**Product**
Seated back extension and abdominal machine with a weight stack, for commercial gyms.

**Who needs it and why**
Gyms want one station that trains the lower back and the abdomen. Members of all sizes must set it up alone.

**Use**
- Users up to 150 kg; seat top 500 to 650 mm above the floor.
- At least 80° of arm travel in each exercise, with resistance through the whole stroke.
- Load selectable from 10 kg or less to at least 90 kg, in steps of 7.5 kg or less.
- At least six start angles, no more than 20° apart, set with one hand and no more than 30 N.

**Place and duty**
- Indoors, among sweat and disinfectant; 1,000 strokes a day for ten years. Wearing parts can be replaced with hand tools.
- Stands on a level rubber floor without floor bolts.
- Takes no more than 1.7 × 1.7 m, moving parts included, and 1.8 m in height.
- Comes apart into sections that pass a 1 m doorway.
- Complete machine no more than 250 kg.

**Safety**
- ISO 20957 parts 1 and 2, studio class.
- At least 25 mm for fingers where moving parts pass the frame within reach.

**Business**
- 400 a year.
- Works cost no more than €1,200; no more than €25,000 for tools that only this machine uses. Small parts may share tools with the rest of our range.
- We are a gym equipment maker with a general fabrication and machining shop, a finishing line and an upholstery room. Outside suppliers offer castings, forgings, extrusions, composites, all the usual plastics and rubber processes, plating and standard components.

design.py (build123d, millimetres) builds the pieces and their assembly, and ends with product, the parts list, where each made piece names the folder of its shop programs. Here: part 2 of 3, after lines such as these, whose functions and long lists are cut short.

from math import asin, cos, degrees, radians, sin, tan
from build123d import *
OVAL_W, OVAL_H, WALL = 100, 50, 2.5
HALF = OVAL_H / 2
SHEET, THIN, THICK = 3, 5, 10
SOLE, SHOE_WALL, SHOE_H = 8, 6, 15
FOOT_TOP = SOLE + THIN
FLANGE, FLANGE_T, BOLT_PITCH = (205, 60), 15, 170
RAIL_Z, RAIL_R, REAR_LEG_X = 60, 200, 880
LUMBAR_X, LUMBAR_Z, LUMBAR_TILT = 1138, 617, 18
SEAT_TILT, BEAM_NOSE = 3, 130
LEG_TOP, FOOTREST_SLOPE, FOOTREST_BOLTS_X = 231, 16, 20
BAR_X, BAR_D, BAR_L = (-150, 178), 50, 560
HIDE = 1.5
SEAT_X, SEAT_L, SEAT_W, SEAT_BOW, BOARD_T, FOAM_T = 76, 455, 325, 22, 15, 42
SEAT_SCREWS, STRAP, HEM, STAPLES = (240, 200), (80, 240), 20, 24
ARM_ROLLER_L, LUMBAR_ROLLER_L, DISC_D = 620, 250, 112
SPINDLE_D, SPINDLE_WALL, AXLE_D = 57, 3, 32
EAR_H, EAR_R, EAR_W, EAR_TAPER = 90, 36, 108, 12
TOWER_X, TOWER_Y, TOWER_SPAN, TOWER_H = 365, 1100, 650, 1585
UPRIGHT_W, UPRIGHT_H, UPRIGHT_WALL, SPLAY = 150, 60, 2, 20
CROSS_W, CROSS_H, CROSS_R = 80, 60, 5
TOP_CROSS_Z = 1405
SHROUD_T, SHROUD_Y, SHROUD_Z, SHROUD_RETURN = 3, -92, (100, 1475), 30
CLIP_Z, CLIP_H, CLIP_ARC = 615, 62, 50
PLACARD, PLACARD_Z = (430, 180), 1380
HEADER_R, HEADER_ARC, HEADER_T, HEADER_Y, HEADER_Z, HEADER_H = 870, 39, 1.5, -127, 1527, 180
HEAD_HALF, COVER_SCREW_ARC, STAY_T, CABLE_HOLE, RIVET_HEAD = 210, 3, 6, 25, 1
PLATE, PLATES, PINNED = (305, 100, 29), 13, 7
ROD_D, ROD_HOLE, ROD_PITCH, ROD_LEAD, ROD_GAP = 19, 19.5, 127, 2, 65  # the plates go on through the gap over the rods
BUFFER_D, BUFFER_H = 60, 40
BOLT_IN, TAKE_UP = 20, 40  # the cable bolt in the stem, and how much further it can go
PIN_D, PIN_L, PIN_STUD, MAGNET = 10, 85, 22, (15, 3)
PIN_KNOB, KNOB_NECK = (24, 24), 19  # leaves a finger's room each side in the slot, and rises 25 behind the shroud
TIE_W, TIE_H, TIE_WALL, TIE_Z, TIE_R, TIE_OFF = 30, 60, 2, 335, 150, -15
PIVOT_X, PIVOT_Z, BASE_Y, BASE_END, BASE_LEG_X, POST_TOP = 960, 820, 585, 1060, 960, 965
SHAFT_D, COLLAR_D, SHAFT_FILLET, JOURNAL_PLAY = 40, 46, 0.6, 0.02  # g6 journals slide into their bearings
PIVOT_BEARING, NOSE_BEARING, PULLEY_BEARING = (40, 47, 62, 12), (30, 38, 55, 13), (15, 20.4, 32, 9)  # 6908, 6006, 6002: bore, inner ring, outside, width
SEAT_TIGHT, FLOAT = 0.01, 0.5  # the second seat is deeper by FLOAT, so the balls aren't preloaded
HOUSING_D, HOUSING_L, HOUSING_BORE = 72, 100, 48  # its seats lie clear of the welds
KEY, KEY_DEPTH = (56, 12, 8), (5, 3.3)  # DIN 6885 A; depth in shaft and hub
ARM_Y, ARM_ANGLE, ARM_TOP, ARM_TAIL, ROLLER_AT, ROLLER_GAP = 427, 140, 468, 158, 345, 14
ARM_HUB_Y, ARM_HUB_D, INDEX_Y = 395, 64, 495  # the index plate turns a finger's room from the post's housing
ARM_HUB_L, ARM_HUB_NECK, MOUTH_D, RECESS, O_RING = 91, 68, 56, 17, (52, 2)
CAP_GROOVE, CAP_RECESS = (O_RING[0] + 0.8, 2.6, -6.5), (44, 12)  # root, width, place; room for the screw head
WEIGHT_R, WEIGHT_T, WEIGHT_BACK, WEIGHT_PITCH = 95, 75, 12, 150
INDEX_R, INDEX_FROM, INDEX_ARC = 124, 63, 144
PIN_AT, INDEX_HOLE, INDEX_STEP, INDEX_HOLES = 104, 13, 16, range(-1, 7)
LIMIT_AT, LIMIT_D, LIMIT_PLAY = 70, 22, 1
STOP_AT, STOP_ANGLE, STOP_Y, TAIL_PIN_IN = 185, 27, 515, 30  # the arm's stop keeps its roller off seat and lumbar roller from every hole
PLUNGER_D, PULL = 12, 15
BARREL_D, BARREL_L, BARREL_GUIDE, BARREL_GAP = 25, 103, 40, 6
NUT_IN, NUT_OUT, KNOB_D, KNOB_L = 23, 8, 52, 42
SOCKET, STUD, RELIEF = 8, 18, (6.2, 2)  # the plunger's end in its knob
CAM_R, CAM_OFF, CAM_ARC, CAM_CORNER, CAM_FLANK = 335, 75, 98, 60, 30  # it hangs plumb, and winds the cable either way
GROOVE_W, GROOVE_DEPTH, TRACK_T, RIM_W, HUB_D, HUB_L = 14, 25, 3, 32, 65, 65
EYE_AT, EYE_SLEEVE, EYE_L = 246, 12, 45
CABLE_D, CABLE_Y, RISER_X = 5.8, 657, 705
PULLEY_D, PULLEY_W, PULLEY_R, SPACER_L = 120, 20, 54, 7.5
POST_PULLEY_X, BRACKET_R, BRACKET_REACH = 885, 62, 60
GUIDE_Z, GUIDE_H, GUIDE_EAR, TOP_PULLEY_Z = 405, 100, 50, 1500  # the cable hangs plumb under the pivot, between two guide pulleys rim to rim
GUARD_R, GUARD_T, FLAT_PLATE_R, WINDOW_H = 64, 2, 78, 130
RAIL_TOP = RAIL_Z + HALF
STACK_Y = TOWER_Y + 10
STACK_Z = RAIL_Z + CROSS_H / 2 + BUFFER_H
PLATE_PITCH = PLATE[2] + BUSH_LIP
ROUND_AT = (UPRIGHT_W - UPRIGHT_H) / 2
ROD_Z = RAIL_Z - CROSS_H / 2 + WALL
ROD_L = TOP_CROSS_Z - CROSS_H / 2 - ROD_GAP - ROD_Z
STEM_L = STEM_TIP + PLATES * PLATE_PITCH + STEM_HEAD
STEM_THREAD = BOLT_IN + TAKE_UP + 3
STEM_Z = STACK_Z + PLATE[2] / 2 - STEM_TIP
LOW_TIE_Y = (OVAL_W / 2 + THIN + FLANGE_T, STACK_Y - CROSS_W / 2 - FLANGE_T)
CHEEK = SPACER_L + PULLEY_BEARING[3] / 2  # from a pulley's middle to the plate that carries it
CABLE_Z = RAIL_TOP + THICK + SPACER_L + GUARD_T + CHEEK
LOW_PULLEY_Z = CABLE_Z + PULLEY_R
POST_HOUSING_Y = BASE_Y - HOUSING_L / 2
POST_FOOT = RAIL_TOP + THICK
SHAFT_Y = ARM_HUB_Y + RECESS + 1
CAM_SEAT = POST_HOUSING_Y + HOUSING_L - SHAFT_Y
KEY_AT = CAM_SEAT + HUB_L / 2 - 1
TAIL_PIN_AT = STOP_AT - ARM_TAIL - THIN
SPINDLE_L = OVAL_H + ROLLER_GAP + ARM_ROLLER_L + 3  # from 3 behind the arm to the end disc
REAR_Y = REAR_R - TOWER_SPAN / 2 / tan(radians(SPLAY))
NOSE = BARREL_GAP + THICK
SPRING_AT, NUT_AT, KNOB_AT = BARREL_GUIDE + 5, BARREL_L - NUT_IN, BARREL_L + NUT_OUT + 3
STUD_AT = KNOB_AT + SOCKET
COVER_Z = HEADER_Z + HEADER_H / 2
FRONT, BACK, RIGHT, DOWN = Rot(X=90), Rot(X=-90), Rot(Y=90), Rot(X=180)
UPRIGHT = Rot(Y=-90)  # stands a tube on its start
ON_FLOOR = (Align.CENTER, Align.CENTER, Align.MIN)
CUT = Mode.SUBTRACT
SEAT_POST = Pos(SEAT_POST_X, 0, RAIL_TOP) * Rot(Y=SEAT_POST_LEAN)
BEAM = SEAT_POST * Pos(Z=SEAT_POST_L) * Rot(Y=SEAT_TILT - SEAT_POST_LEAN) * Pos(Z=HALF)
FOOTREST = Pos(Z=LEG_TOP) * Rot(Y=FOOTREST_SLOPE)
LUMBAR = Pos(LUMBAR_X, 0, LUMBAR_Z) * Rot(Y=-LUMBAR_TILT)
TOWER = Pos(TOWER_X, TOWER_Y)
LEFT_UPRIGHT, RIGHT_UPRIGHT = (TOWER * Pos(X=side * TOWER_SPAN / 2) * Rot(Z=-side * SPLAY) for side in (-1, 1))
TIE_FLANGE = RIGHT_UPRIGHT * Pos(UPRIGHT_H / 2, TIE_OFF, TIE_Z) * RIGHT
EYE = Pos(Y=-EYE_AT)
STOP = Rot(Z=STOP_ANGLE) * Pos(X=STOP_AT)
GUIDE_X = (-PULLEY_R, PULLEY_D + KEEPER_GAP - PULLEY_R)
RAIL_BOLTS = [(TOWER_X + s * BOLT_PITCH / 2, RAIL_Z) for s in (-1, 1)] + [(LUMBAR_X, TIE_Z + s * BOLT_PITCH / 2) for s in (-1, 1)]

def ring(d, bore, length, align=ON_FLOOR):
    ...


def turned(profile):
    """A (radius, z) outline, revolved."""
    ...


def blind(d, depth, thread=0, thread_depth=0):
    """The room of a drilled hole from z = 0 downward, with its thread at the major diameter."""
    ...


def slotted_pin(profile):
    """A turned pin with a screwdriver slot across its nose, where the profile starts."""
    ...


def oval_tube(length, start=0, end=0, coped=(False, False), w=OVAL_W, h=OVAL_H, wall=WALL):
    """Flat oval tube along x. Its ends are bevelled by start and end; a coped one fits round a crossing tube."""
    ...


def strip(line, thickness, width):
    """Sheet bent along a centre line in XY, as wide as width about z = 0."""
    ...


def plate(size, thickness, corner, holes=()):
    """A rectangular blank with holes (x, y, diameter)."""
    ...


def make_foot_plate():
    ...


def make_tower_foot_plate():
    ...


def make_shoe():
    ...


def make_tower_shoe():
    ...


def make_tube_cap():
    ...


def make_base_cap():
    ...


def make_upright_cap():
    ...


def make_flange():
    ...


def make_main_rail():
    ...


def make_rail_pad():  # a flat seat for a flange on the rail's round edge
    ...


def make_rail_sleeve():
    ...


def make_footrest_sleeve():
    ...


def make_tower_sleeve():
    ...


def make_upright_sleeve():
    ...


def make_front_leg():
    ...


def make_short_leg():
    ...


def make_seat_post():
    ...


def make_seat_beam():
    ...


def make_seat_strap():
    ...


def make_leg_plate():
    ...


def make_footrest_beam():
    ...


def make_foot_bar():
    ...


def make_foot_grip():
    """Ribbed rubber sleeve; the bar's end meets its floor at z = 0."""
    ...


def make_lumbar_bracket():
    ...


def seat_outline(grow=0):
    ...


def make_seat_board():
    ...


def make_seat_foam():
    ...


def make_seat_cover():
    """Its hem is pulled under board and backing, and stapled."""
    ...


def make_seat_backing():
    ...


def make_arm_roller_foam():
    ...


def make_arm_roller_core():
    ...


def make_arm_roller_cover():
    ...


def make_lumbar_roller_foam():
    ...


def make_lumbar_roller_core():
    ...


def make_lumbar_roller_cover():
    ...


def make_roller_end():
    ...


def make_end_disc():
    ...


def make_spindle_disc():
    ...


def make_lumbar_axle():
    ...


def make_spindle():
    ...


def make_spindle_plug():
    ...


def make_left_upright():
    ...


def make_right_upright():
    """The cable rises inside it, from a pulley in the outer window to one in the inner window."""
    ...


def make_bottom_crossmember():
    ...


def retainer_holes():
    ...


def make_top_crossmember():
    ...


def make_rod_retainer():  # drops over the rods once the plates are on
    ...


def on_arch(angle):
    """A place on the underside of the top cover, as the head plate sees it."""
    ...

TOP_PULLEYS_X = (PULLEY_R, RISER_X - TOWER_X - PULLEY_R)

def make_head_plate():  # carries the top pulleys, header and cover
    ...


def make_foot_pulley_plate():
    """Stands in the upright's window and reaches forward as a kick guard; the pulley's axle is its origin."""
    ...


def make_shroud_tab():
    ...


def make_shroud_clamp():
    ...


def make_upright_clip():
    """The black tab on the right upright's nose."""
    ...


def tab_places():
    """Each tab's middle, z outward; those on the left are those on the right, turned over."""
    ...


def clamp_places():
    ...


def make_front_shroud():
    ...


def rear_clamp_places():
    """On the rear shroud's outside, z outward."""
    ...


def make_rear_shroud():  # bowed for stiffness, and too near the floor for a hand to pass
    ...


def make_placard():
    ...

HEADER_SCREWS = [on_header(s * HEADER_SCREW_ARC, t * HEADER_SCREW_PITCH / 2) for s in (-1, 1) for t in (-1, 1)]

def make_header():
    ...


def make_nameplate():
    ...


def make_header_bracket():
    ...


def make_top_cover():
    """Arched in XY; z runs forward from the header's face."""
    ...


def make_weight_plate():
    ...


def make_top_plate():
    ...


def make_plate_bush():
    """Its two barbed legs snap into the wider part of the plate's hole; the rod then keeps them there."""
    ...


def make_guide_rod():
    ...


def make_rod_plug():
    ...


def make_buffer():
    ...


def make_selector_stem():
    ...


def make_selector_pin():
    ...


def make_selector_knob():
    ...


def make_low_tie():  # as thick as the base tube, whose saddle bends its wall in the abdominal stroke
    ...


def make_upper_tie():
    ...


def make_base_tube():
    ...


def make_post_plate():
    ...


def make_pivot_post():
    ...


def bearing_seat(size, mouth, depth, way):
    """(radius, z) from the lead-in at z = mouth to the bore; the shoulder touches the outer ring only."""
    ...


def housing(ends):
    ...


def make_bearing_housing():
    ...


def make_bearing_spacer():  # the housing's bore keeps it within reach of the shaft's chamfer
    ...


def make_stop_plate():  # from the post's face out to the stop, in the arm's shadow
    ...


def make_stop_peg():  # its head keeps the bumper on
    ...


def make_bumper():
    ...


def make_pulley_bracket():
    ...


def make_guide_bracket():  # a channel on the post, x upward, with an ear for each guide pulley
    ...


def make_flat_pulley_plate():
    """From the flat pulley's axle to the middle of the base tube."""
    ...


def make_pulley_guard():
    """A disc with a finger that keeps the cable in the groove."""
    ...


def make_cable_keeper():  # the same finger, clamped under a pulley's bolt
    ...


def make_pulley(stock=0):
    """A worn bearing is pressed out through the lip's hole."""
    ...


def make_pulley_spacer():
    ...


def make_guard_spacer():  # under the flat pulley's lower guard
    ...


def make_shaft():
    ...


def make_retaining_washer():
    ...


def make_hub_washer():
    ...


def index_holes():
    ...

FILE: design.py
def index_outline():
    """The arm's tail points to -x; its limit pin runs in the curved slot."""
    first, arc = 180 - INDEX_HOLES[-1] * INDEX_STEP, (len(INDEX_HOLES) - 1) * INDEX_STEP
    with BuildSketch() as outline:
        with BuildLine():
            rim = CenterArc((0, 0), INDEX_R, INDEX_FROM, INDEX_ARC)
            heel = CenterArc((0, 0), 40, INDEX_FROM + INDEX_ARC + 36, 288 - INDEX_ARC)
            Line(rim @ 1, heel @ 0)
            Line(heel @ 1, rim @ 0)
        make_face()
        fillet(outline.vertices(), 6)
        with BuildLine(mode=Mode.PRIVATE):
            run = CenterArc((0, 0), LIMIT_AT, first, arc)
        SlotArc(run, LIMIT_D + 2 * LIMIT_PLAY, mode=CUT)
        Circle(COLLAR_D / 2 + 0.1, mode=CUT)
    return outline.sketch


def make_index_plate():
    with BuildPart() as part:
        extrude(index_outline(), THICK, dir=(0, 0, 1))
        with Locations(*index_holes()):
            Hole(INDEX_HOLE / 2)
    return part.part


def cam_line(inset):
    """The cable's way round the cam: an arc whose lever grows to either side, and a corner at each end."""
    turn = 180 - CAM_ARC / 2 - CAM_FLANK
    with BuildLine() as line:
        arc = CenterArc((0, CAM_OFF), CAM_R - inset, 270 - CAM_ARC / 2, CAM_ARC)
        for end, way in ((0, -1), (1, 1)):
            corner = JernArc(arc @ end, way * (arc % end), CAM_CORNER - inset, way * turn)
            PolarLine(corner @ 1, 10, direction=corner % 1)
    return line.wire()


def make_cam_plate():
    edge = cam_line(0)
    apex = (0, (edge @ 0).Y + abs((edge @ 0).X) * tan(radians(CAM_FLANK)))
    with BuildPart() as part:
        with BuildSketch():
            with BuildLine():
                add(edge)
                FilletPolyline(edge @ 0, apex, edge @ 1, radius=CAM_CORNER)
            make_face()
            Circle(HUB_D / 2 + 0.1, mode=CUT)
            with Locations(EYE):
                Circle(4.25, mode=CUT)
        extrude(amount=THIN)
    return part.part


def cam_track_line():
    return cam_line(GROOVE_DEPTH + TRACK_T / 2)


def make_cam_track():
    return strip(cam_track_line(), TRACK_T, GROOVE_W)


def make_cam_rim():
    with BuildPart() as part:
        add(strip(cam_line(RIM_W / 2), RIM_W, TRACK_T))
        with Locations(EYE):
            Hole(4.25)
    return part.part


def make_eye_sleeve():  # clamped between cam plate and rim; the cable's eye swings on it
    return ring(EYE_SLEEVE, 8.4, GROOVE_W)


def hub_profile():
    r = HUB_D / 2
    return [(0, 0), (COLLAR_D / 2, 0), (COLLAR_D / 2, 3), (r - 1, 3), (r, 4), (r, HUB_L - 1), (r - 1, HUB_L), (0, HUB_L)]


def make_cam_hub():
    with BuildPart() as part:
        add(turned(hub_profile()))
        with BuildSketch():
            Circle(SHAFT_D / 2)
            Rectangle(SHAFT_D / 2 + KEY_DEPTH[1], KEY[1], align=(Align.MIN, Align.CENTER))
        extrude(amount=HUB_L, mode=CUT)
    return part.part


# ---------------------------------------------------------------- arm and pop pin

ARM_BORES = {0: ARM_HUB_D + 0.2, ROLLER_AT: SPINDLE_D + 0.2, -PIN_AT: BARREL_D + 0.2}
ARM_PINS = (-LIMIT_AT, STOP_AT)


def make_arm():
    with BuildPart() as part:
        with Locations((-ARM_TAIL, 0)):
            add(oval_tube(ARM_TAIL + ARM_TOP))
        for x, d in {**ARM_BORES, **dict.fromkeys(ARM_PINS, LIMIT_D + 0.2)}.items():
            with Locations((x, 0)):
                Hole(d / 2)
    return part.part


def arm_hub_ends():
    """The front seat lies between the arm's walls and the rear one behind them, clear of the welds."""
    r, rear = ARM_HUB_D / 2, HOUSING_D / 2
    return [([(r - 1, 0), (r, 1), (r, ARM_HUB_NECK), (rear, ARM_HUB_NECK + 4)], [(MOUTH_D / 2 + 0.5, 0), (MOUTH_D / 2, 1.5), *bearing_seat(NOSE_BEARING, RECESS, NOSE_BEARING[3], 1)]),
            ([(rear - 1, ARM_HUB_L), (rear, ARM_HUB_L - 1)], bearing_seat(PIVOT_BEARING, ARM_HUB_L, PIVOT_BEARING[3] + FLOAT, -1))]


def make_arm_hub():
    return housing(arm_hub_ends())


def make_tail_plate():
    return plate((2 * WEIGHT_R, WEIGHT_T), THIN, 4, [(s * WEIGHT_PITCH / 2, 0, 11) for s in (-1, 1)])


def counterweight_outline(allowance=0):
    with BuildSketch() as outline:
        with Locations((0, -WEIGHT_BACK)):
            Circle(WEIGHT_R)
            Rectangle(2 * WEIGHT_R, WEIGHT_R, align=(Align.CENTER, Align.MIN), mode=CUT)
            Rectangle(2 * WEIGHT_R, WEIGHT_BACK + allowance, align=(Align.CENTER, Align.MIN))
    return outline.sketch


def make_counterweight():
    with BuildPart() as part:
        extrude(counterweight_outline(), WEIGHT_T / 2, both=True)
        with Locations(*[Pos(X=s * WEIGHT_PITCH / 2) * BACK for s in (-1, 1)]):
            add(blind(8.5, 30, 10, 24), mode=CUT)
        with Locations(Pos(0, -TAIL_PIN_AT, -WEIGHT_T / 2) * DOWN):
            add(blind(LIMIT_D + 0.2, TAIL_PIN_IN), mode=CUT)
    return part.part


def make_limit_pin():  # welded through both walls of the arm and ground flush in front; one runs in the index plate, one meets the bumper
    return ring(LIMIT_D, 0, STOP_Y - ARM_Y + HALF)


def make_tail_pin():  # meets the bumper at the end of the forward stroke
    return ring(LIMIT_D, 0, STOP_Y - ARM_Y - WEIGHT_T / 2 + TAIL_PIN_IN)


def pivot_cap_profile():
    """Its spigot, below z = 0, sticks in the hub by an O-ring; a blade goes in under the rim to prise it off."""
    spigot, r = MOUTH_D / 2 - 0.2, ARM_HUB_D / 2 - 1
    return [(0, -9), (spigot - 0.5, -9), (spigot, -8.5), (spigot, 0), (r - 1.5, 0), (r, 1.5), (r, 4)], (0, 12)


def make_pivot_cap():
    side, crown = pivot_cap_profile()
    with BuildPart() as part:
        with BuildSketch(Plane.XZ):
            with BuildLine():
                Polyline(crown, *side)
                TangentArc(crown, side[-1], tangent=(1, 0))
            make_face()
        revolve(axis=Axis.Z)
        with Locations(Pos(Z=side[0][1]) * DOWN):
            Hole(CAP_RECESS[0] / 2, CAP_RECESS[1])
        with Locations((0, 0, CAP_GROOVE[2])):
            add(ring(MOUTH_D, *CAP_GROOVE[:2]), mode=CUT)
    return part.part


def make_barrel():
    with BuildPart() as part:
        add(ring(BARREL_D, PLUNGER_D, BARREL_L))
        with Locations((0, 0, BARREL_L)):
            Hole(9.25, BARREL_L - BARREL_GUIDE)
            Hole(10, NUT_IN + 3)  # M20 x 1.5
    return part.part


def make_barrel_nut():
    with BuildPart() as part:
        with BuildSketch():
            RegularPolygon(12, 6, major_radius=False)
        extrude(amount=NUT_OUT)
        add(turned([(0, 0), (8.8, 0), (8.8, -3), (10, -3), (10, 1 - NUT_IN), (9, -NUT_IN), (0, -NUT_IN)]))
        Hole(5.1)
    return part.part


def plunger_profile():
    """z = 0 at the barrel's nose. The collar stops it going in, the shoulder stops it coming out."""
    r, stop = PLUNGER_D / 2 - 0.03, NUT_AT - PULL
    return [(0, -NOSE), (r - 1.5, -NOSE), (r, 1.5 - NOSE), (r, BARREL_GUIDE), (8.5, BARREL_GUIDE), (8.5, SPRING_AT), (r, SPRING_AT), (r, stop),
            (5, stop), (5, STUD_AT), (4, STUD_AT), (4, STUD_AT + STUD - 1), (3, STUD_AT + STUD), (0, STUD_AT + STUD)]


def make_plunger():
    with BuildPart() as part:
        add(slotted_pin(plunger_profile()))
        with Locations((0, 0, STUD_AT)):
            add(ring(9, *RELIEF), mode=CUT)
    return part.part


def make_plunger_spring():
    return ring(16, 13.6, NUT_AT - SPRING_AT)


def pop_knob_profile():
    r = KNOB_D / 2
    return [(0, 0), (10, 0), (10, 16), (r - 5, 24), (r, 28), (r, KNOB_L - 7)], (0, KNOB_L)


def make_pop_knob():
    side, crown = pop_knob_profile()
    with BuildPart() as part:
        with BuildSketch(Plane.XZ):
            with BuildLine():
                Polyline(crown, *side)
                TangentArc(crown, side[-1], tangent=(1, 0))
            make_face()
        revolve(axis=Axis.Z)
        with Locations(DOWN):
            Hole(5.05, SOCKET)
            add(blind(6.8, SOCKET + STUD + 8, 8, SOCKET + STUD + 3), mode=CUT)
    return part.part


# ---------------------------------------------------------------- bought parts

def screw(d, length, button=False):
    """ISO 4762 cap screw or ISO 7380 button screw."""
    head, high, key = {5: (9.5, 2.75, 3), 6: (10.5, 3.3, 4), 8: (14, 4.4, 5), 10: (17.5, 5.5, 6)}[d] if button else (16, 10, 8)
    with BuildPart() as part:
        Cylinder(head / 2, high, align=ON_FLOOR)
        fillet(part.edges().sort_by(Axis.Z)[-1], 0.8 * high if button else 1)
        with BuildSketch(Plane.XY.offset(high)):
            RegularPolygon(key / 2, 6, major_radius=False)
        extrude(amount=-high / 2, mode=CUT)
        Cylinder(d / 2, length, align=(Align.CENTER, Align.CENTER, Align.MAX))
    return part.part


def nut(d, flats, high):
    with BuildPart() as part:
        with BuildSketch():
            RegularPolygon(flats / 2, 6, major_radius=False)
            Circle(d / 2, mode=CUT)
        extrude(amount=high)
    return part.part


def hex_bolt(d, length, flats, high):
    with BuildPart() as part:
        with BuildSketch():
            RegularPolygon(flats / 2, 6, major_radius=False)
        extrude(amount=high)
        Cylinder(d / 2, length, align=(Align.CENTER, Align.CENTER, Align.MAX))
    return part.part


def bearing_rings(size):
    bore, middle, outside, width = size
    return ring(middle, bore, width), ring(outside, middle + 0.6, width)


def pivot_rings(size):  # the balls are drawn as a rib on the inner ring
    inner, outer = bearing_rings(size)
    _, middle, _, width = size
    with BuildPart() as ribbed:
        add(inner)
        chamfer(ribbed.edges().filter_by(GeomType.CIRCLE).group_by(SortBy.RADIUS)[0], SHAFT_FILLET)
        with Locations((0, 0, 3)):
            add(ring(middle + 6, middle, width - 6))
    with BuildPart() as grooved:
        add(outer)
        chamfer(grooved.edges().filter_by(GeomType.CIRCLE).group_by(SortBy.RADIUS)[-1], SHAFT_FILLET)
        with Locations((0, 0, 2.9)):
            Cylinder(middle / 2 + 3.1, width - 5.8, align=ON_FLOOR, mode=CUT)
    return ribbed.part, grooved.part


def make_staple():
    with BuildPart() as part:
        Box(13, 1, 0.6, align=ON_FLOOR)
        with GridLocations(12.4, 0, 2, 1):
            Box(0.6, 1, 12, align=(Align.CENTER, Align.CENTER, Align.MAX))
    return part.part


def make_t_nut():
    return turned([(4, 1.3), (11, 1.3), (11, 0), (5, 0), (5, -12), (4, -12)])


def make_rivet_nut():  # drawn without the bulge that setting raises behind the wall
    return turned([(2.5, RIVET_HEAD), (5, RIVET_HEAD), (5, 0), (3.5, 0), (3.5, -12), (2.5, -12)])


def make_key():
    with BuildPart() as part:
        with BuildSketch():
            SlotOverall(*KEY[:2])
        extrude(amount=KEY[2])
    return part.part

def make_cable_bolt():
    with BuildPart() as part:
        add(turned([(0, -BOLT_IN), (6, -BOLT_IN), (6, TAKE_UP + 6), (5, TAKE_UP + 6), (5, TAKE_UP + 20), (0, TAKE_UP + 20)]))
        with BuildSketch(Plane.XY.offset(TAKE_UP + 6)):
            RegularPolygon(9, 6, major_radius=False)
        extrude(amount=8)
    return part.part


def make_cable_eye():
    with BuildPart() as part:
        with Locations(FRONT):
            Cylinder(5, EYE_L, align=ON_FLOOR)
        Cylinder(10, GROOVE_W - 1)
        Hole(EYE_SLEEVE / 2 + 0.5)
    return part.part


# ---------------------------------------------------------------- assembly

# Each pulley, and the angles between which the cable lies on it on its way from cam to stack
WHEELS = {"guide pulley": (0, 5), "post pulley": (5, 90), "flat pulley": (270, 180), "foot pulley": (270, 360),
          "riser pulley": (0, -90), "stack pulley": (-90, -180), "rear guide pulley": (180, 175)}


def copies(name, *numbers):
    return [f"{name}-{n}" for n in numbers]


def made(material, finish, *names):
    return {name: {"folder": name.lower().replace(" ", "_"), "material": material, "finish": finish} for name in names}


def joined(how, first, *others):
    return [[first, other, how] for other in others]


def put(way, travel, *names):
    """A step for each copy, or list of copies, that comes from that side."""
    return [{"put": name if isinstance(name, list) else [name], "from": list(way), "travel": travel} for name in names]


def group(name, *steps):
    first, *rest = [step for some in steps for step in some]
    return [{"group": name, "steps": [first, *rest]}]


def over_rods(underside, *names):
    """In from the front, between the rods' tops and the crossmember, and down."""
    return [{"put": list(names), "path": [[0, 0, ROD_Z + ROD_L + 5 - underside], [0, -300, 0]]}]


def out(place):
    return Plane(place).z_dir


def wrap(wheel, first, last):
    """Points of the cable round a pulley, from one angle to another."""
    spots = [Plane(wheel * Rot(Z=first + (last - first) * k / 3) * Pos(X=PULLEY_R)) for k in range(4)]
    return [["frame", spot.origin, spot.y_dir * (1 if last > first else -1)] for spot in spots]

def stroke(swing):
    """Whichever way the cam turns, its eye draws cable up between the guide pulleys, and the stack rises by as much."""
    eye, guide = EYE.position.rotate(Axis.Z, abs(swing)), Vector(0, GUIDE_Z - PIVOT_Z)
    lean = min(eye.get_angle(guide - eye), 100)  # then it lies on the track
    lift = (guide - eye).length - guide.length + EYE_AT
    return {"swing": swing, "eye": -lean if swing > 0 else lean, "lift": lift,
            **{name: degrees(lift / PULLEY_R) * (1 if first > last else -1) for name, (first, last) in WHEELS.items()}}


if __name__ == "__main__":
    feet = [Pos(), Pos(X=REAR_LEG_X), Pos(BASE_LEG_X, BASE_Y)]
    uprights = [LEFT_UPRIGHT, RIGHT_UPRIGHT]
    seat = BEAM * Pos(SEAT_X, 0, HALF + THICK + BOARD_T)
    seat_holes = [seat * spot for spot in GridLocations(*SEAT_SCREWS, 2, 2).local_locations]
    hem = seat_outline(-HEM / 2).wire()
    staples = [seat * Pos(Z=-BOARD_T - 2 * HIDE) * Plane(hem @ (k / STAPLES), hem % (k / STAPLES), (0, 0, -1)).location for k in range(STAPLES)]
    bars = [FOOTREST * Pos(x, 0, THICK + HALF) for x in BAR_X]
    footrest_bolts = [FOOTREST * Pos(X=FOOTREST_BOLTS_X + s * BOLT_PITCH / 2) for s in (-1, 1)]
    lumbar_ends = [LUMBAR * Pos(Z=EAR_H) * way for way in (FRONT, BACK)]
    rail_bolts = [Pos(x, -OVAL_W / 2, z) * FRONT for x, z in RAIL_BOLTS]
    tower_bolts = [Pos(x, STACK_Y + CROSS_W / 2, z) * BACK for x, z in RAIL_BOLTS[:2]]
    tie_bolts = [TIE_FLANGE * Pos(s * BOLT_PITCH / 2, 0, -UPRIGHT_H) * DOWN for s in (-1, 1)]
    top_bolts = [place * Pos(Z=THICK + OVAL_H) for place in footrest_bolts]
    under_footrest = [place * DOWN for place in footrest_bolts]
    rail_flanges = [Pos(TOWER_X, LOW_TIE_Y[0], RAIL_Z) * FRONT, Pos(LUMBAR_X, LOW_TIE_Y[0], TIE_Z) * FRONT * Rot(Z=90)]
    rear = TOWER * Pos(Y=REAR_Y)
    rear_screws = [rear * place for place in rear_clamp_places()]
    stack = Pos(TOWER_X, STACK_Y)
    rods = [stack * Pos(X=s * ROD_PITCH / 2) for s in (-1, 1)]
    levels = [Pos(Z=STACK_Z + PLATE[2] / 2 + k * PLATE_PITCH) for k in range(PLATES + 1)]
    selector = stack * levels[PINNED] * Pos(Y=-PLATE[1] / 2) * FRONT
    stem_top = stack * Pos(Z=STEM_Z + STEM_L)
    retainer_nuts = [stack * Pos(Z=TOP_CROSS_Z) * place for place in retainer_holes()]
    header = TOWER * Pos(0, HEADER_Y, HEADER_Z)
    head = Pos(TOWER_X, STACK_Y - CHEEK) * FRONT
    pivot = Pos(PIVOT_X, 0, PIVOT_Z)
    shaft = pivot * Pos(Y=SHAFT_Y) * BACK
    post_housing, arm_hub = (pivot * Pos(Y=y) * BACK for y in (POST_HOUSING_Y, ARM_HUB_Y))
    seats = [post_housing, post_housing * Pos(Z=HOUSING_L - PIVOT_BEARING[3]), arm_hub * Pos(Z=ARM_HUB_L - PIVOT_BEARING[3])]
    washer_seats = [post_housing * Pos(Z=HOUSING_L + HUB_L), arm_hub * Pos(Z=RECESS) * DOWN]
    cam = pivot * Pos(Y=CABLE_Y) * FRONT
    post_face = pivot * Pos(Y=BASE_Y - HALF) * FRONT
    peg = post_face * STOP * Pos(Z=THICK)
    guides = Pos(PIVOT_X, CABLE_Y, GUIDE_Z)
    arm = pivot * Pos(Y=ARM_Y) * FRONT * Rot(Z=ARM_ANGLE)
    tail = arm * Pos(X=-ARM_TAIL) * Rot(Z=-90)
    spindle = arm * Pos(ROLLER_AT, 0, -HALF - 3)
    barrel = arm * Pos(-PIN_AT, 0, ARM_Y - INDEX_Y + BARREL_GAP)
    roller = arm * Pos(ROLLER_AT, 0, HALF + ROLLER_GAP + ARM_ROLLER_L / 2)
    roller_ends = [roller * way * Pos(Z=ARM_ROLLER_L / 2) for way in (Rot(), DOWN)] + [end * Pos(Z=LUMBAR_ROLLER_L / 2) for end in lumbar_ends]
    # front guide, post, flat, tower foot, two top pulleys and rear guide; z points to the bolt's head
    front_guide, rear_guide = (guides * Pos(X=x) * BACK for x in GUIDE_X)
    wheels = [front_guide, Pos(POST_PULLEY_X, CABLE_Y, LOW_PULLEY_Z) * BACK,
              Pos(RISER_X + PULLEY_R, CABLE_Y + PULLEY_R, CABLE_Z), Pos(RISER_X, STACK_Y - PULLEY_R, LOW_PULLEY_Z) * Plane.YZ.location,
              *[stack * Pos(x, 0, TOP_PULLEY_Z) * BACK for x in TOP_PULLEYS_X[::-1]], rear_guide]
    keepers = {1: 45, 3: 300, 4: -45, 5: -135}  # wheel: where its finger stands, within the cable's wrap
    under_guard = wheels[2] * Pos(Z=-CHEEK - GUARD_T - SPACER_L)

    foot, tower_foot, small_shoe, tower_shoe = make_foot_plate(), make_tower_foot_plate(), make_shoe(), make_tower_shoe()
    cap, base_cap, big_cap = make_tube_cap(), make_base_cap(), make_upright_cap()
    flange, short_leg, strap, bar, grip = make_flange(), make_short_leg(), make_seat_strap(), make_foot_bar(), make_foot_grip()
    rail_sleeve, footrest_sleeve, tower_sleeve, upright_sleeve = make_rail_sleeve(), make_footrest_sleeve(), make_tower_sleeve(), make_upright_sleeve()
    pleated, disc, tab, clamp, stay = make_roller_end(), make_end_disc(), make_shroud_tab(), make_shroud_clamp(), make_header_bracket()
    weight, bush, rod, rod_plug, buffer = make_weight_plate(), make_plate_bush(), make_guide_rod(), make_rod_plug(), make_buffer()
    rail_pad, plug, limit_pin, staple = make_rail_pad(), make_spindle_plug(), make_limit_pin(), make_staple()
    guard, keeper, pulley, spacer = make_pulley_guard(), make_cable_keeper(), make_pulley(), make_pulley_spacer()
    t_nut, rivet_nut, rod_bolt = make_t_nut(), make_rivet_nut(), hex_bolt(8, 20, 13, 5.3)
    (pivot_inner, pivot_outer), (nose_inner, nose_outer) = pivot_rings(PIVOT_BEARING), pivot_rings(NOSE_BEARING)
    pulley_inner, pulley_outer = bearing_rings(PULLEY_BEARING)
    washer, locknut, on_washer = ring(20, 10.5, 2), nut(10, 16, 11.4), Pos(Z=2)
    m10 = {length: screw(10, length) for length in (25, 40, 45, 50, 80, 100, 120)}
    m5, m5_long, m6, m8, m10_button = screw(5, 12, True), screw(5, 16, True), screw(6, 10, True), screw(8, 25, True), screw(10, 25, True)

    assembly = Compound(children=[
        make_main_rail(),  # Main rail-1
        *[place * Pos(Z=SOLE) * foot for place in feet],  # Foot plate
        *[place * small_shoe for place in feet],  # Shoe
        Pos(Z=FOOT_TOP) * UPRIGHT * make_front_leg(),  # Front leg-1
        *[place * Pos(Z=FOOT_TOP) * UPRIGHT * short_leg for place in feet[1:]],  # Short leg
        *[place * DOWN * rail_sleeve for place in rail_bolts],  # Rail sleeve
        *[place * Pos(Z=FLANGE_T) * rail_pad for place in rail_flanges],  # Rail pad
        *[place * DOWN * footrest_sleeve for place in top_bolts],  # Footrest sleeve
        *[place * DOWN * tower_sleeve for place in tower_bolts],  # Tower sleeve
        *[place * DOWN * upright_sleeve for place in tie_bolts],  # Upright sleeve
        SEAT_POST * UPRIGHT * make_seat_post(),  # Seat post-1
        BEAM * Pos(X=-BEAM_NOSE) * make_seat_beam(),  # Seat beam-1
        *[BEAM * Pos(SEAT_X + s * SEAT_SCREWS[0] / 2, 0, HALF) * strap for s in (-1, 1)],  # Seat strap
        FOOTREST * Pos(X=FOOTREST_BOLTS_X) * make_leg_plate(),  # Leg plate-1
        LUMBAR * Plane.YZ.location * make_lumbar_bracket(),  # Lumbar bracket-1
        bars[0] * Pos(X=BAR_D / 2) * make_footrest_beam(),  # Footrest beam-1
        *[place * BACK * Pos(Z=-BAR_L / 2) * bar for place in bars],  # Foot bar
        *[place * way * Pos(Z=BAR_L / 2) * grip for place in bars for way in (FRONT, BACK)],  # Foot grip
        seat * make_seat_board(),  # Seat board-1
        seat * make_seat_foam(),  # Seat foam-1
        seat * make_seat_cover(),  # Seat cover-1
        seat * Pos(Z=-BOARD_T - HIDE) * make_seat_backing(),  # Seat backing-1
        *[place * staple for place in staples],  # Staple
        *[place * t_nut for place in seat_holes],  # Seat nut
        lumbar_ends[0] * Pos(Z=-LUMBAR_ROLLER_L / 2) * make_lumbar_axle(),  # Lumbar axle-1
        lumbar_ends[0] * make_lumbar_roller_core(),  # Lumbar roller core-1
        lumbar_ends[0] * make_lumbar_roller_foam(),  # Lumbar roller foam-1
        lumbar_ends[0] * make_lumbar_roller_cover(),  # Lumbar roller cover-1
        roller * make_arm_roller_core(),  # Arm roller core-1
        roller * make_arm_roller_foam(),  # Arm roller foam-1
        roller * make_arm_roller_cover(),  # Arm roller cover-1
        *[place * pleated for place in roller_ends],  # Roller end
        *[roller_ends[k] * disc for k in (0, 2, 3)],  # End disc
        roller_ends[1] * make_spindle_disc(),  # Spindle disc-1
        *[place * Pos(Z=SOLE) * tower_foot for place in uprights],  # Tower foot plate
        *[place * tower_shoe for place in uprights],  # Tower shoe
        LEFT_UPRIGHT * Pos(Z=FOOT_TOP) * UPRIGHT * make_left_upright(),  # Left upright-1
        RIGHT_UPRIGHT * Pos(Z=FOOT_TOP) * UPRIGHT * make_right_upright(),  # Right upright-1
        *[place * Pos(Z=TOWER_H) * big_cap for place in uprights],  # Upright cap
        stack * Pos(Z=RAIL_Z) * make_bottom_crossmember(),  # Bottom crossmember-1
        stack * Pos(Z=TOP_CROSS_Z) * make_top_crossmember(),  # Top crossmember-1
        head * make_head_plate(),  # Head plate-1
        wheels[3] * Pos(Z=-CHEEK - THICK) * make_foot_pulley_plate(),  # Foot pulley plate-1
        *[TOWER * place * Pos(Z=-THIN / 2) * tab for place in tab_places()],  # Shroud tab
        *[TOWER * place * clamp for place in clamp_places()],  # Shroud clamp
        *[place * clamp for place in rear_screws],  # Shroud clamp
        *[place * Pos(Z=-SHROUD_T - RIVET_HEAD) * rivet_nut for place in rear_screws],  # Rivet nut
        *[place * rivet_nut for place in retainer_nuts],  # Rivet nut
        RIGHT_UPRIGHT * Pos(0, -ROUND_AT, CLIP_Z) * Rot(Z=-SPLAY) * Pos(Y=-UPRIGHT_H / 2) * make_upright_clip(),  # Upright clip-1
        TOWER * make_front_shroud(),  # Front shroud-1
        rear * make_rear_shroud(),  # Rear shroud-1
        TOWER * Pos(0, SHROUD_Y, PLACARD_Z) * FRONT * make_placard(),  # Placard-1
        *[header * Rot(Y=turn) * stay for turn in (180, 0)],  # Header bracket
        header * make_header(),  # Header-1
        header * make_nameplate(),  # Nameplate-1
        TOWER * Pos(0, HEADER_Y, COVER_Z) * FRONT * make_top_cover(),  # Top cover-1
        *[place * Pos(Z=ROD_Z) * rod for place in rods],  # Guide rod
        *[place * Pos(Z=ROD_Z) * rod_plug for place in rods],  # Rod plug
        stack * Pos(Z=TOP_CROSS_Z) * Plane.YZ.location * make_rod_retainer(),  # Rod retainer-1
        *[place * Pos(Z=STACK_Z - BUFFER_H) * buffer for place in rods],  # Buffer
        *[stack * level * weight for level in levels[:-1]],  # Weight plate
        stack * levels[-1] * make_top_plate(),  # Top plate-1
        *[place * level * Pos(Z=PLATE[2] / 2) * bush for level in levels for place in rods],  # Plate bush
        stack * Pos(Z=STEM_Z) * make_selector_stem(),  # Selector stem-1
        stack * levels[-1] * FRONT * Pos(Z=-40) * ring(PIN_D, PIN_D - 4, 80),  # Stem pin-1
        selector * make_selector_pin(),  # Selector pin-1
        selector * make_selector_knob(),  # Selector knob-1
        selector * ring(MAGNET[0], 8, MAGNET[1]),  # Magnet-1
        stem_top * make_cable_bolt(),  # Cable bolt-1
        stem_top * nut(12, 18, 6),  # Cable nut-1
        Pos(TOWER_X, LOW_TIE_Y[0], RAIL_Z) * Rot(Z=90) * make_low_tie(),  # Low tie-1
        *[place * flange for place in (rail_flanges[0], Pos(TOWER_X, LOW_TIE_Y[1], RAIL_Z) * BACK)],  # Flange
        make_upper_tie(),  # Upper tie-1
        *[place * flange for place in (TIE_FLANGE, rail_flanges[1])],  # Flange
        Pos(TOWER_X + OVAL_W / 2, BASE_Y, RAIL_Z) * make_base_tube(),  # Base tube-1
        Pos(PIVOT_X, BASE_Y, RAIL_TOP) * make_post_plate(),  # Post plate-1
        Pos(PIVOT_X, BASE_Y, POST_FOOT) * FRONT * Rot(Z=90) * make_pivot_post(),  # Pivot post-1
        *[place * cap for place in (BEAM * Pos(X=-BEAM_NOSE) * UPRIGHT, arm * Pos(X=ARM_TOP) * RIGHT)],  # Tube cap
        *[place * base_cap for place in (Pos(BASE_END, BASE_Y, RAIL_Z) * RIGHT, Pos(PIVOT_X, BASE_Y, POST_TOP) * Rot(Z=90))],  # Base cap
        post_face * make_stop_plate(),  # Stop plate-1
        peg * make_stop_peg(),  # Stop peg-1
        peg * make_bumper(),  # Bumper-1
        Pos(wheels[1].position) * make_pulley_bracket(),  # Pulley bracket-1
        guides * Rot(Y=-90) * make_guide_bracket(),  # Guide bracket-1
        under_guard * Pos(Z=-THICK) * make_flat_pulley_plate(),  # Flat pulley plate-1
        *[wheels[2] * Rot(Z=turn) * way * Pos(Y=CHEEK) * guard for turn, way in ((170, BACK), (205, FRONT))],  # Pulley guard
        *[wheels[k] * Rot(Z=turn) * FRONT * Pos(Y=CHEEK) * keeper for k, turn in keepers.items()],  # Cable keeper
        *[wheel * pulley for wheel in wheels],  # Pulley
        *[wheel * Pos(Z=SPACER_L - CHEEK) * pulley_inner for wheel in wheels],  # Pulley bearing inner
        *[wheel * Pos(Z=SPACER_L - CHEEK) * pulley_outer for wheel in wheels],  # Pulley bearing outer
        *[wheel * side * Pos(Z=CHEEK - SPACER_L) * spacer for wheel in wheels for side in (DOWN, Rot())],  # Pulley spacer
        under_guard * make_guard_spacer(),  # Guard spacer-1
        post_housing * make_bearing_housing(),  # Bearing housing-1
        arm_hub * make_arm_hub(),  # Arm hub-1
        *[place * pivot_inner for place in seats],  # Pivot bearing inner
        *[place * pivot_outer for place in seats],  # Pivot bearing outer
        arm_hub * Pos(Z=RECESS) * nose_inner,  # Nose bearing inner-1

        arm_hub * Pos(Z=RECESS) * nose_outer,  # Nose bearing outer-1
        post_housing * Pos(Z=PIVOT_BEARING[3]) * make_bearing_spacer(),  # Bearing spacer-1
        shaft * make_shaft(),  # Shaft-1
        shaft * Pos(SHAFT_D / 2 - KEY_DEPTH[0], 0, KEY_AT) * RIGHT * make_key(),  # Key-1
        washer_seats[0] * make_hub_washer(),  # Hub washer-1
        washer_seats[1] * make_retaining_washer(),  # Retaining washer-1
        arm * Pos(Z=ARM_Y - INDEX_Y - THICK) * make_index_plate(),  # Index plate-1
        shaft * Pos(Z=CAM_SEAT) * make_cam_hub(),  # Cam hub-1
        cam * Pos(Z=GROOVE_W / 2) * make_cam_plate(),  # Cam plate-1
        cam * make_cam_track(),  # Cam track-1
        cam * Pos(Z=-(GROOVE_W + TRACK_T) / 2) * make_cam_rim(),  # Cam rim-1
        cam * EYE * make_cable_eye(),  # Cable eye-1
        cam * EYE * Pos(Z=-GROOVE_W / 2) * make_eye_sleeve(),  # Eye sleeve-1
        cam * EYE * Pos(Z=GROOVE_W / 2 + THIN) * screw(8, 35, True),  # Eye screw-1
        cam * EYE * Pos(Z=-GROOVE_W / 2 - TRACK_T) * DOWN * nut(8, 13, 9.2),  # Eye nut-1
        arm * make_arm(),  # Arm-1
        spindle * make_spindle(),  # Spindle-1

        *[spindle * Pos(Z=z) * plug for z in (0, SPINDLE_L - THICK)],  # Spindle plug
        tail * FRONT * make_tail_plate(),  # Tail plate-1
        tail * Pos(Y=-THIN) * make_counterweight(),  # Counterweight-1
        *[arm * Pos(x, 0, HALF) * DOWN * limit_pin for x in ARM_PINS],  # Limit pin
        arm * Pos(-STOP_AT, 0, ARM_Y - STOP_Y) * make_tail_pin(),  # Tail pin-1
        arm_hub * DOWN * make_pivot_cap(),  # Pivot cap-1
        arm_hub * DOWN * Pos(Z=CAP_GROOVE[2] + CAP_GROOVE[1] / 2) * Torus(sum(O_RING) / 2, O_RING[1] / 2),  # Cap ring-1
        barrel * make_barrel(),  # Barrel-1
        barrel * Pos(Z=BARREL_L) * make_barrel_nut(),  # Barrel nut-1
        barrel * make_plunger(),  # Plunger-1
        barrel * Pos(Z=SPRING_AT) * make_plunger_spring(),  # Plunger spring-1
        barrel * Pos(Z=KNOB_AT) * make_pop_knob(),  # Pop knob-1
        *[place * washer for place in rail_bolts + tower_bolts + tie_bolts + top_bolts + under_footrest],  # Washer
        *[place * on_washer * m10[120] for place in rail_bolts],  # Rail bolt
        *[place * on_washer * m10[100] for place in tower_bolts],  # Tower bolt
        *[place * on_washer * m10[80] for place in tie_bolts],  # Tie bolt
        *[place * on_washer * m10[80] for place in top_bolts],  # Footrest bolt
        *[wheels[k] * Pos(Z=CHEEK + GUARD_T * (k in keepers)) * m10[45] for k in (0, 1, 6)],  # Post pulley bolt
        wheels[2] * Pos(Z=CHEEK + GUARD_T) * m10[50],  # Flat pulley bolt-1
        *[wheel * Pos(Z=CHEEK + GUARD_T) * m10[40] for wheel in wheels[3:6]],  # Pulley bolt
        *[tail * Pos(X=s * WEIGHT_PITCH / 2) * BACK * m10[25] for s in (-1, 1)],  # Counterweight bolt
        *[place * on_washer * locknut for place in under_footrest],  # Locknut
        *[wheels[k] * Pos(Z=-CHEEK - THIN) * DOWN * locknut for k in (0, 1, 6)],  # Locknut
        *[place * Pos(Z=THIN) * m10_button for place in washer_seats + roller_ends[:1] + [end * Pos(Z=THIN) for end in roller_ends[2:]]],  # End screw
        post_face * STOP * DOWN * m10_button,  # End screw-6
        *[place * Pos(Z=-BOARD_T - THICK) * DOWN * m8 for place in seat_holes],  # Pad screw
        *[place * Pos(Z=ROD_Z - WALL) * DOWN * rod_bolt for place in rods],  # Rod screw
        *[header * place * m6 for place in HEADER_SCREWS],  # Header screw
        *[TOWER * place * Pos(Z=GUARD_T) * m5 for place in clamp_places()],  # Cover screw
        *[head * Pos(Z=THICK / 2) * on_arch(s * COVER_SCREW_ARC) * Pos(Z=SHROUD_T) * m5 for s in (-1, 1)],  # Cover screw
        *[place * Pos(Z=RIVET_HEAD + SHEET) * m5 for place in retainer_nuts],  # Cover screw
        *[place * Pos(Z=GUARD_T) * m5_long for place in rear_screws],  # Rear screw
    ])

    STEEL, SILVER, BLACK = "mild steel S235", "#c4c7cb paint", "#1e1d1c plastic"
    pieces = {
        **made(STEEL, SILVER, "Main rail", "Foot plate", "Front leg", "Short leg", "Seat post", "Seat beam", "Seat strap", "Leg plate", "Lumbar bracket",
               "Footrest beam", "Foot bar", "Tower foot plate", "Left upright", "Right upright", "Bottom crossmember", "Top crossmember", "Head plate", "Foot pulley plate",
               "Shroud tab", "Header bracket", "Low tie", "Flange", "Upper tie", "Base tube", "Pivot post", "Pulley bracket", "Flat pulley plate", "Pulley guard",
               "Cam plate", "Cam track", "Cam rim", "Arm", "Spindle disc", "Spindle plug", "Tail plate", "Rail sleeve", "Footrest sleeve", "Tower sleeve", "Upright sleeve",
               "Rail pad", "Post plate", "Stop plate", "Guide bracket", "Rod retainer"),
        **made("structural steel S355", SILVER, "Bearing housing", "Arm hub", "Cam hub", "Barrel", "Spindle", "Limit pin"),
        **made("structural steel S355", "#2b2a2b paint", "Tail pin"),
        **made(STEEL, "#2b2a2b paint", "Weight plate", "Top plate", "Counterweight", "Shroud clamp", "Cable keeper"),
        **made(STEEL, "#57565a paint", "End disc"),
        **made(STEEL, "zinc steel", "Lumbar axle", "Bearing spacer", "Retaining washer", "Hub washer", "Eye sleeve"),
        **made("structural steel S355", "zinc steel", "Shaft", "Index plate", "Pulley spacer", "Guard spacer", "Stop peg"),
        **made("structural steel S355", "chrome", "Guide rod", "Rod plug"),
        **made("steel C45", "zinc steel", "Selector stem", "Selector pin", "Plunger"),
        **made("free-cutting steel 11SMnPb30", "zinc steel", "Barrel nut"),
        **made("spring steel", "steel", "Plunger spring"),
        **made("stainless steel 304", "stainless steel", "Header"),
        **made("aluminium 6061-T6", "chrome", "Pivot cap"),
        **made("aluminium 5052-H32", "#d8232f paint", "Nameplate"),
        **made("ABS", "#4b484d plastic", "Front shroud", "Rear shroud"),
        **made("ABS", "#9a9899 plastic", "Placard"),
        **made("ABS", BLACK, "Top cover", "Upright clip"),
        **made("TPE", BLACK, "Tube cap", "Base cap", "Upright cap"),
        **made("PA6-GF30", BLACK, "Pulley"),
        **made("acetal (POM)", BLACK, "Plate bush", "Selector knob"),
        **made("acetal (POM)", "#e8343a plastic", "Pop knob"),
        **made("PVC", "grey plastic", "Arm roller core", "Lumbar roller core"),
        **made("rubber", "black rubber", "Shoe", "Tower shoe", "Foot grip", "Buffer", "Bumper"),
        **made("foam", "dark grey foam", "Seat foam", "Arm roller foam", "Lumbar roller foam"),
        **made("leather", "#201e1d plastic", "Seat cover", "Seat backing", "Arm roller cover", "Lumbar roller cover", "Roller end"),
        **made("plywood", "plywood", "Seat board"),
        **{name: {"bought": size} for name, size in {
            "Washer": "ISO7089 M10", "Rail bolt": "ISO4762 M10x120", "Tower bolt": "ISO4762 M10x100", "Tie bolt": "ISO4762 M10x80", "Footrest bolt": "ISO4762 M10x80",
            "Post pulley bolt": "ISO4762 M10x45", "Flat pulley bolt": "ISO4762 M10x50", "Pulley bolt": "ISO4762 M10x40", "Counterweight bolt": "ISO4762 M10x25", "Locknut": "ISO7040 M10",
            "End screw": "ISO7380 M10x25", "Pad screw": "ISO7380 M8x25", "Rod screw": "ISO4017 M8x20", "Eye screw": "ISO7380 M8x35", "Eye nut": "ISO7040 M8",
            "Cover screw": "ISO7380 M5x12", "Rear screw": "ISO7380 M5x16", "Cable nut": "ISO4035 M12", "Cap ring": "ORING 52x2",
            "Pulley bearing inner": "BEARING 6002", "Pulley bearing outer": "BEARING 6002"}.items()},
        **{f"{name} bearing {part}": {"bought": f"deep groove ball bearing {size}", "material": "bearing steel 100Cr6", "finish": "steel"}
           for name, size in (("Pivot", "6908-2RS C3 40x62x12"), ("Nose", "6006-2RS C3 30x55x13")) for part in ("inner", "outer")},
        "Staple": {"bought": "upholstery staple 13x12", "material": "steel", "finish": "zinc steel"},
        "Stem pin": {"bought": "slotted spring pin ISO 8752 10x80", "material": "spring steel", "finish": "blackened steel"},
        "Rivet nut": {"bought": "flat head blind rivet nut M5", "material": "steel", "finish": "zinc steel", "threads": [{"male": False, "d": 5, "pitch": 0.8, "from": [0, 0, -3], "to": [0, 0, -12]}]},
        "Header screw": {"bought": "ISO7380 M6x10", "finish": "blackened steel"},
        "Key": {"bought": "parallel key DIN 6885 A 12x8x56", "material": "steel C45", "finish": "steel"},
        "Magnet": {"bought": "neodymium ring magnet 15x8x3", "material": "steel", "finish": "nickel"},
        "Seat nut": {"bought": "pronged T-nut M8", "material": "steel", "finish": "zinc steel", "threads": [{"male": False, "d": 8, "pitch": 1.25, "from": [0, 0, 1.3], "to": [0, 0, -12]}]},
        "Cable bolt": {"bought": "hollow M12 cable bolt, swivelling on the swaged end of a 5.8 mm wire rope", "material": "steel", "finish": "zinc steel", "threads": [{"male": True, "d": 12, "pitch": 1.75, "from": [0, 0, TAKE_UP + 6], "to": [0, 0, -BOLT_IN]}]},
        "Cable eye": {"bought": "swaged eye end, 13 mm hole, for 5.8 mm wire rope", "material": "steel", "finish": "zinc steel"},
    }
    for name, male, d, pitch, start, end in (("Selector stem", False, 12, 1.75, STEM_L, STEM_L - STEM_THREAD), ("Selector pin", True, 8, 1.25, PIN_STUD, 2), ("Selector knob", False, 8, 1.25, MAGNET[1], PIN_KNOB[1]),
                                             ("Plunger", True, 8, 1.25, STUD_AT + STUD, STUD_AT + RELIEF[1]), ("Pop knob", False, 8, 1.25, SOCKET, SOCKET + STUD + 3),
                                             ("Barrel nut", True, 20, 1.5, -NUT_IN, -3), ("Barrel", False, 20, 1.5, BARREL_L, NUT_AT - 3)):
        pieces[name]["threads"] = [{"male": male, "d": d, "pitch": pitch, "from": [0, 0, start], "to": [0, 0, end]}]
    for name, piece in pieces.items():
        if name.endswith(("bolt", "screw")):
            piece.setdefault("finish", "zinc steel")

    LEFT, REAR, UP, ALONG, AHEAD, UNDER = (-1, 0, 0), (0, 1, 0), (0, 0, 1), (1, 0, 0), (0, -1, 0), (0, 0, -1)
    six, ten, lifted = range(1, 7), range(1, 11), range(PINNED + 1, PLATES + 2)
    plates = ["", *copies("Weight plate", *range(1, PLATES + 1)), "Top plate-1"]
    bushes = [copies("Buffer", 1, 2)] + [copies("Plate bush", 2 * k + 1, 2 * k + 2) for k in range(PLATES + 1)]
    pivot_bearing = {k: [f"Pivot bearing inner-{k}", f"Pivot bearing outer-{k}"] for k in (1, 2, 3)}
    roller_parts = {name: [f"{name} roller {part}-1" for part in ("core", "foam", "cover")] + copies("Roller end", k, k + 1) for name, k in (("Arm", 1), ("Lumbar", 3))}

    bodies = {
        "frame": ["Main rail-1"],
        "cam": ["Shaft-1", "Index plate-1", "Key-1", "Cam hub-1", "Cam plate-1", "Cam track-1", "Cam rim-1", "Eye sleeve-1", "Eye screw-1", "Eye nut-1",
                *copies("Pivot bearing inner", 1, 2, 3), "Nose bearing inner-1", "Bearing spacer-1", "Hub washer-1", "Retaining washer-1", *copies("End screw", 1, 2)],
        "eye": ["Cable eye-1"],
        "arm": ["Arm-1", "Arm hub-1", "Spindle-1", *copies("Spindle plug", 1, 2), "Spindle disc-1", "Tail plate-1", "Counterweight-1", *copies("Limit pin", 1, 2), "Tail pin-1",
                "Barrel-1", "Barrel nut-1", "Plunger spring-1", "Pivot cap-1", "Cap ring-1", "Tube cap-2", "End disc-1", "End screw-3", *roller_parts["Arm"],
                "Pivot bearing outer-3", "Nose bearing outer-1", *copies("Counterweight bolt", 1, 2)],
        "plunger": ["Plunger-1", "Pop knob-1"],
        "stack": ["Selector stem-1", "Stem pin-1", "Cable bolt-1", "Cable nut-1", *[copy for k in lifted for copy in (plates[k], *bushes[k])]],
        "selector": ["Selector pin-1", "Selector knob-1", "Magnet-1"],
        **{name: [f"Pulley-{k}", f"Pulley bearing outer-{k}"] for k, name in enumerate(WHEELS, 1)},
    }

    # Welds are MIG. Screws in tapped holes, the knobs' studs and the barrel nut are set with thread locker, which no join names
    joins = [
        *joined("weld", "Main rail-1", "Front leg-1", "Short leg-1", "Seat post-1", "Seat beam-1", "Lumbar bracket-1", *copies("Rail sleeve", 1, 2, 3, 4), *copies("Rail pad", 1, 2)),
        *joined("weld", "Front leg-1", "Foot plate-1", "Leg plate-1"),
        *joined("weld", "Seat beam-1", "Seat post-1", *copies("Seat strap", 1, 2)),
        *joined("weld", "Footrest beam-1", *copies("Foot bar", 1, 2), *copies("Footrest sleeve", 1, 2)),
        *joined("weld", "Low tie-1", "Base tube-1", *copies("Flange", 1, 2)),
        *joined("weld", "Upper tie-1", *copies("Flange", 3, 4)),
        *joined("weld", "Base tube-1", "Short leg-2", "Post plate-1", "Flat pulley plate-1"),
        *joined("weld", "Pivot post-1", "Post plate-1", "Bearing housing-1", "Stop plate-1", "Pulley bracket-1", "Guide bracket-1"),
        *[[f"Short leg-{k}", f"Foot plate-{k + 1}", "weld"] for k in (1, 2)],
        *joined("weld", "Left upright-1", "Tower foot plate-1", "Bottom crossmember-1", "Top crossmember-1", *copies("Shroud tab", 1, 2, 3)),
        *joined("weld", "Right upright-1", "Tower foot plate-2", "Bottom crossmember-1", "Top crossmember-1", "Foot pulley plate-1", *copies("Shroud tab", 4, 5, 6)),
        *joined("weld", "Bottom crossmember-1", *copies("Tower sleeve", 1, 2)),
        *joined("weld", "Right upright-1", *copies("Upright sleeve", 1, 2)),
        *joined("weld", "Head plate-1", "Top crossmember-1", *copies("Header bracket", 1, 2)),
        *joined("weld", "Arm-1", "Arm hub-1", "Spindle-1", "Tail plate-1", "Barrel-1", *copies("Limit pin", 1, 2)),
        *joined("weld", "Spindle-1", "Spindle disc-1", *copies("Spindle plug", 1, 2)),
        *joined("weld", "Cam plate-1", "Cam hub-1", "Cam track-1"),
        ["Cam track-1", "Cam rim-1", "weld"], ["Counterweight-1", "Tail pin-1", "weld"], ["Shaft-1", "Index plate-1", "weld"],
        *[[f"Rod plug-{k}", f"Guide rod-{k}", "weld"] for k in (1, 2)],
        *[[f"Shoe-{k}", f"Foot plate-{k}", "press"] for k in (1, 2, 3)],
        *[[f"Tower shoe-{k}", f"Tower foot plate-{k}", "press"] for k in (1, 2)],
        ["Tube cap-1", "Seat beam-1", "press"], ["Tube cap-2", "Arm-1", "press"], ["Base cap-1", "Base tube-1", "press"], ["Base cap-2", "Pivot post-1", "press"],
        *[[f"Upright cap-{k}", f"{side} upright-1", "press"] for k, side in enumerate(("Left", "Right"), 1)],
        *[[f"Foot grip-{k}", f"Foot bar-{(k + 1) // 2}", "press"] for k in range(1, 5)],
        *joined("press", "Bearing housing-1", *copies("Pivot bearing outer", 1, 2)), *joined("press", "Arm hub-1", "Pivot bearing outer-3", "Nose bearing outer-1"),
        *[[f"Pulley-{k}", f"Pulley bearing outer-{k}", "press"] for k in range(1, 8)],
        *[join for k in range(1, 8) for join in joined("press", f"Pulley bearing inner-{k}", *copies("Pulley spacer", 2 * k - 1, 2 * k))],
        *[[f"Rivet nut-{k}", "Left upright-1" if k < 6 else "Right upright-1", "crimp"] for k in ten], *joined("crimp", "Top crossmember-1", *copies("Rivet nut", 11, 12)),
        *[join for k in range(1, PLATES + 2) for join in joined("snap", plates[k], *bushes[k])],
        *[join for k in range(1, PLATES + 2) if k != PINNED + 1 for join in joined("rests", plates[k], *bushes[k - 1])],
        *[[buffer, "Bottom crossmember-1", "rests"] for buffer in bushes[0]],
        *joined("press", "Stem pin-1", "Top plate-1", "Selector stem-1"),
        *joined("press", "Seat board-1", *copies("Seat nut", 1, 2, 3, 4)),  # their prongs, not drawn, are driven into the wood
        ["Bumper-1", "Stop peg-1", "press"], *joined("press", "Cap ring-1", "Pivot cap-1", "Arm hub-1"),
        *joined("glue", "Seat board-1", "Seat foam-1", "Seat backing-1"),
        ["Placard-1", "Front shroud-1", "glue"], ["Nameplate-1", "Header-1", "glue"], ["Upright clip-1", "Right upright-1", "glue"],
        *[join for core, foam, cover, *ends in roller_parts.values() for join in ([foam, core, "overmould"], [cover, foam, "glue"], *joined("sew", cover, *ends))],
    ]

    order = [
        *[step for k in (1, 2) for step in group(f"rod {k}", put(UP, 50, f"Guide rod-{k}"), put(UNDER, 60, f"Rod plug-{k}"))],
        *group("tower", put(UP, 100, "Bottom crossmember-1"), put(LEFT, 100, "Left upright-1"), put(ALONG, 100, "Right upright-1"), put(UNDER, 50, copies("Tower foot plate", 1, 2)),
               put(REAR, 200, copies("Tower sleeve", 1, 2), "Top crossmember-1"), put(out(TIE_FLANGE), 80, copies("Upright sleeve", 1, 2)),
               [{"put": ["Head plate-1"], "path": [[-45, 0, 0], [0, 0, 300]]}],
               put(AHEAD, 200, copies("Header bracket", 1, 2), "Foot pulley plate-1", copies("Shroud tab", *six)),
               put(UNDER, 50, copies("Tower shoe", 1, 2)), put(UP, 50, copies("Upright cap", 1, 2)), put(out(rear_screws[0]), 30, copies("Rivet nut", *ten[:5])),
               put(out(rear_screws[-1]), 30, copies("Rivet nut", *ten[5:])), put(AHEAD, 30, copies("Rivet nut", 11, 12), "Upright clip-1"),
               [{"put": [f"@rod {k}"], "path": [[0, 0, ROD_GAP - 3], [0, -300, 0]]} for k in (1, 2)], put(UNDER, 40, copies("Rod screw", 1, 2))),
        *group("pivot frame", put(UP, 100, "Low tie-1"), put(AHEAD, 50, "Flange-1"), put(REAR, 50, "Flange-2"), put(ALONG, 100, "Base tube-1"),
               put(UNDER, 80, "Short leg-2", "Foot plate-3"), put(UP, 100, "Post plate-1", "Pivot post-1", "Flat pulley plate-1"),
               put(REAR, 150, "Bearing housing-1", "Pulley bracket-1", "Guide bracket-1"), put(AHEAD, 50, "Stop plate-1"),
               put(UNDER, 50, "Shoe-3"), put(ALONG, 50, "Base cap-1"), put(UP, 50, "Base cap-2"),
               put(AHEAD, 60, pivot_bearing[1]), put(REAR, 120, "Bearing spacer-1", pivot_bearing[2])),
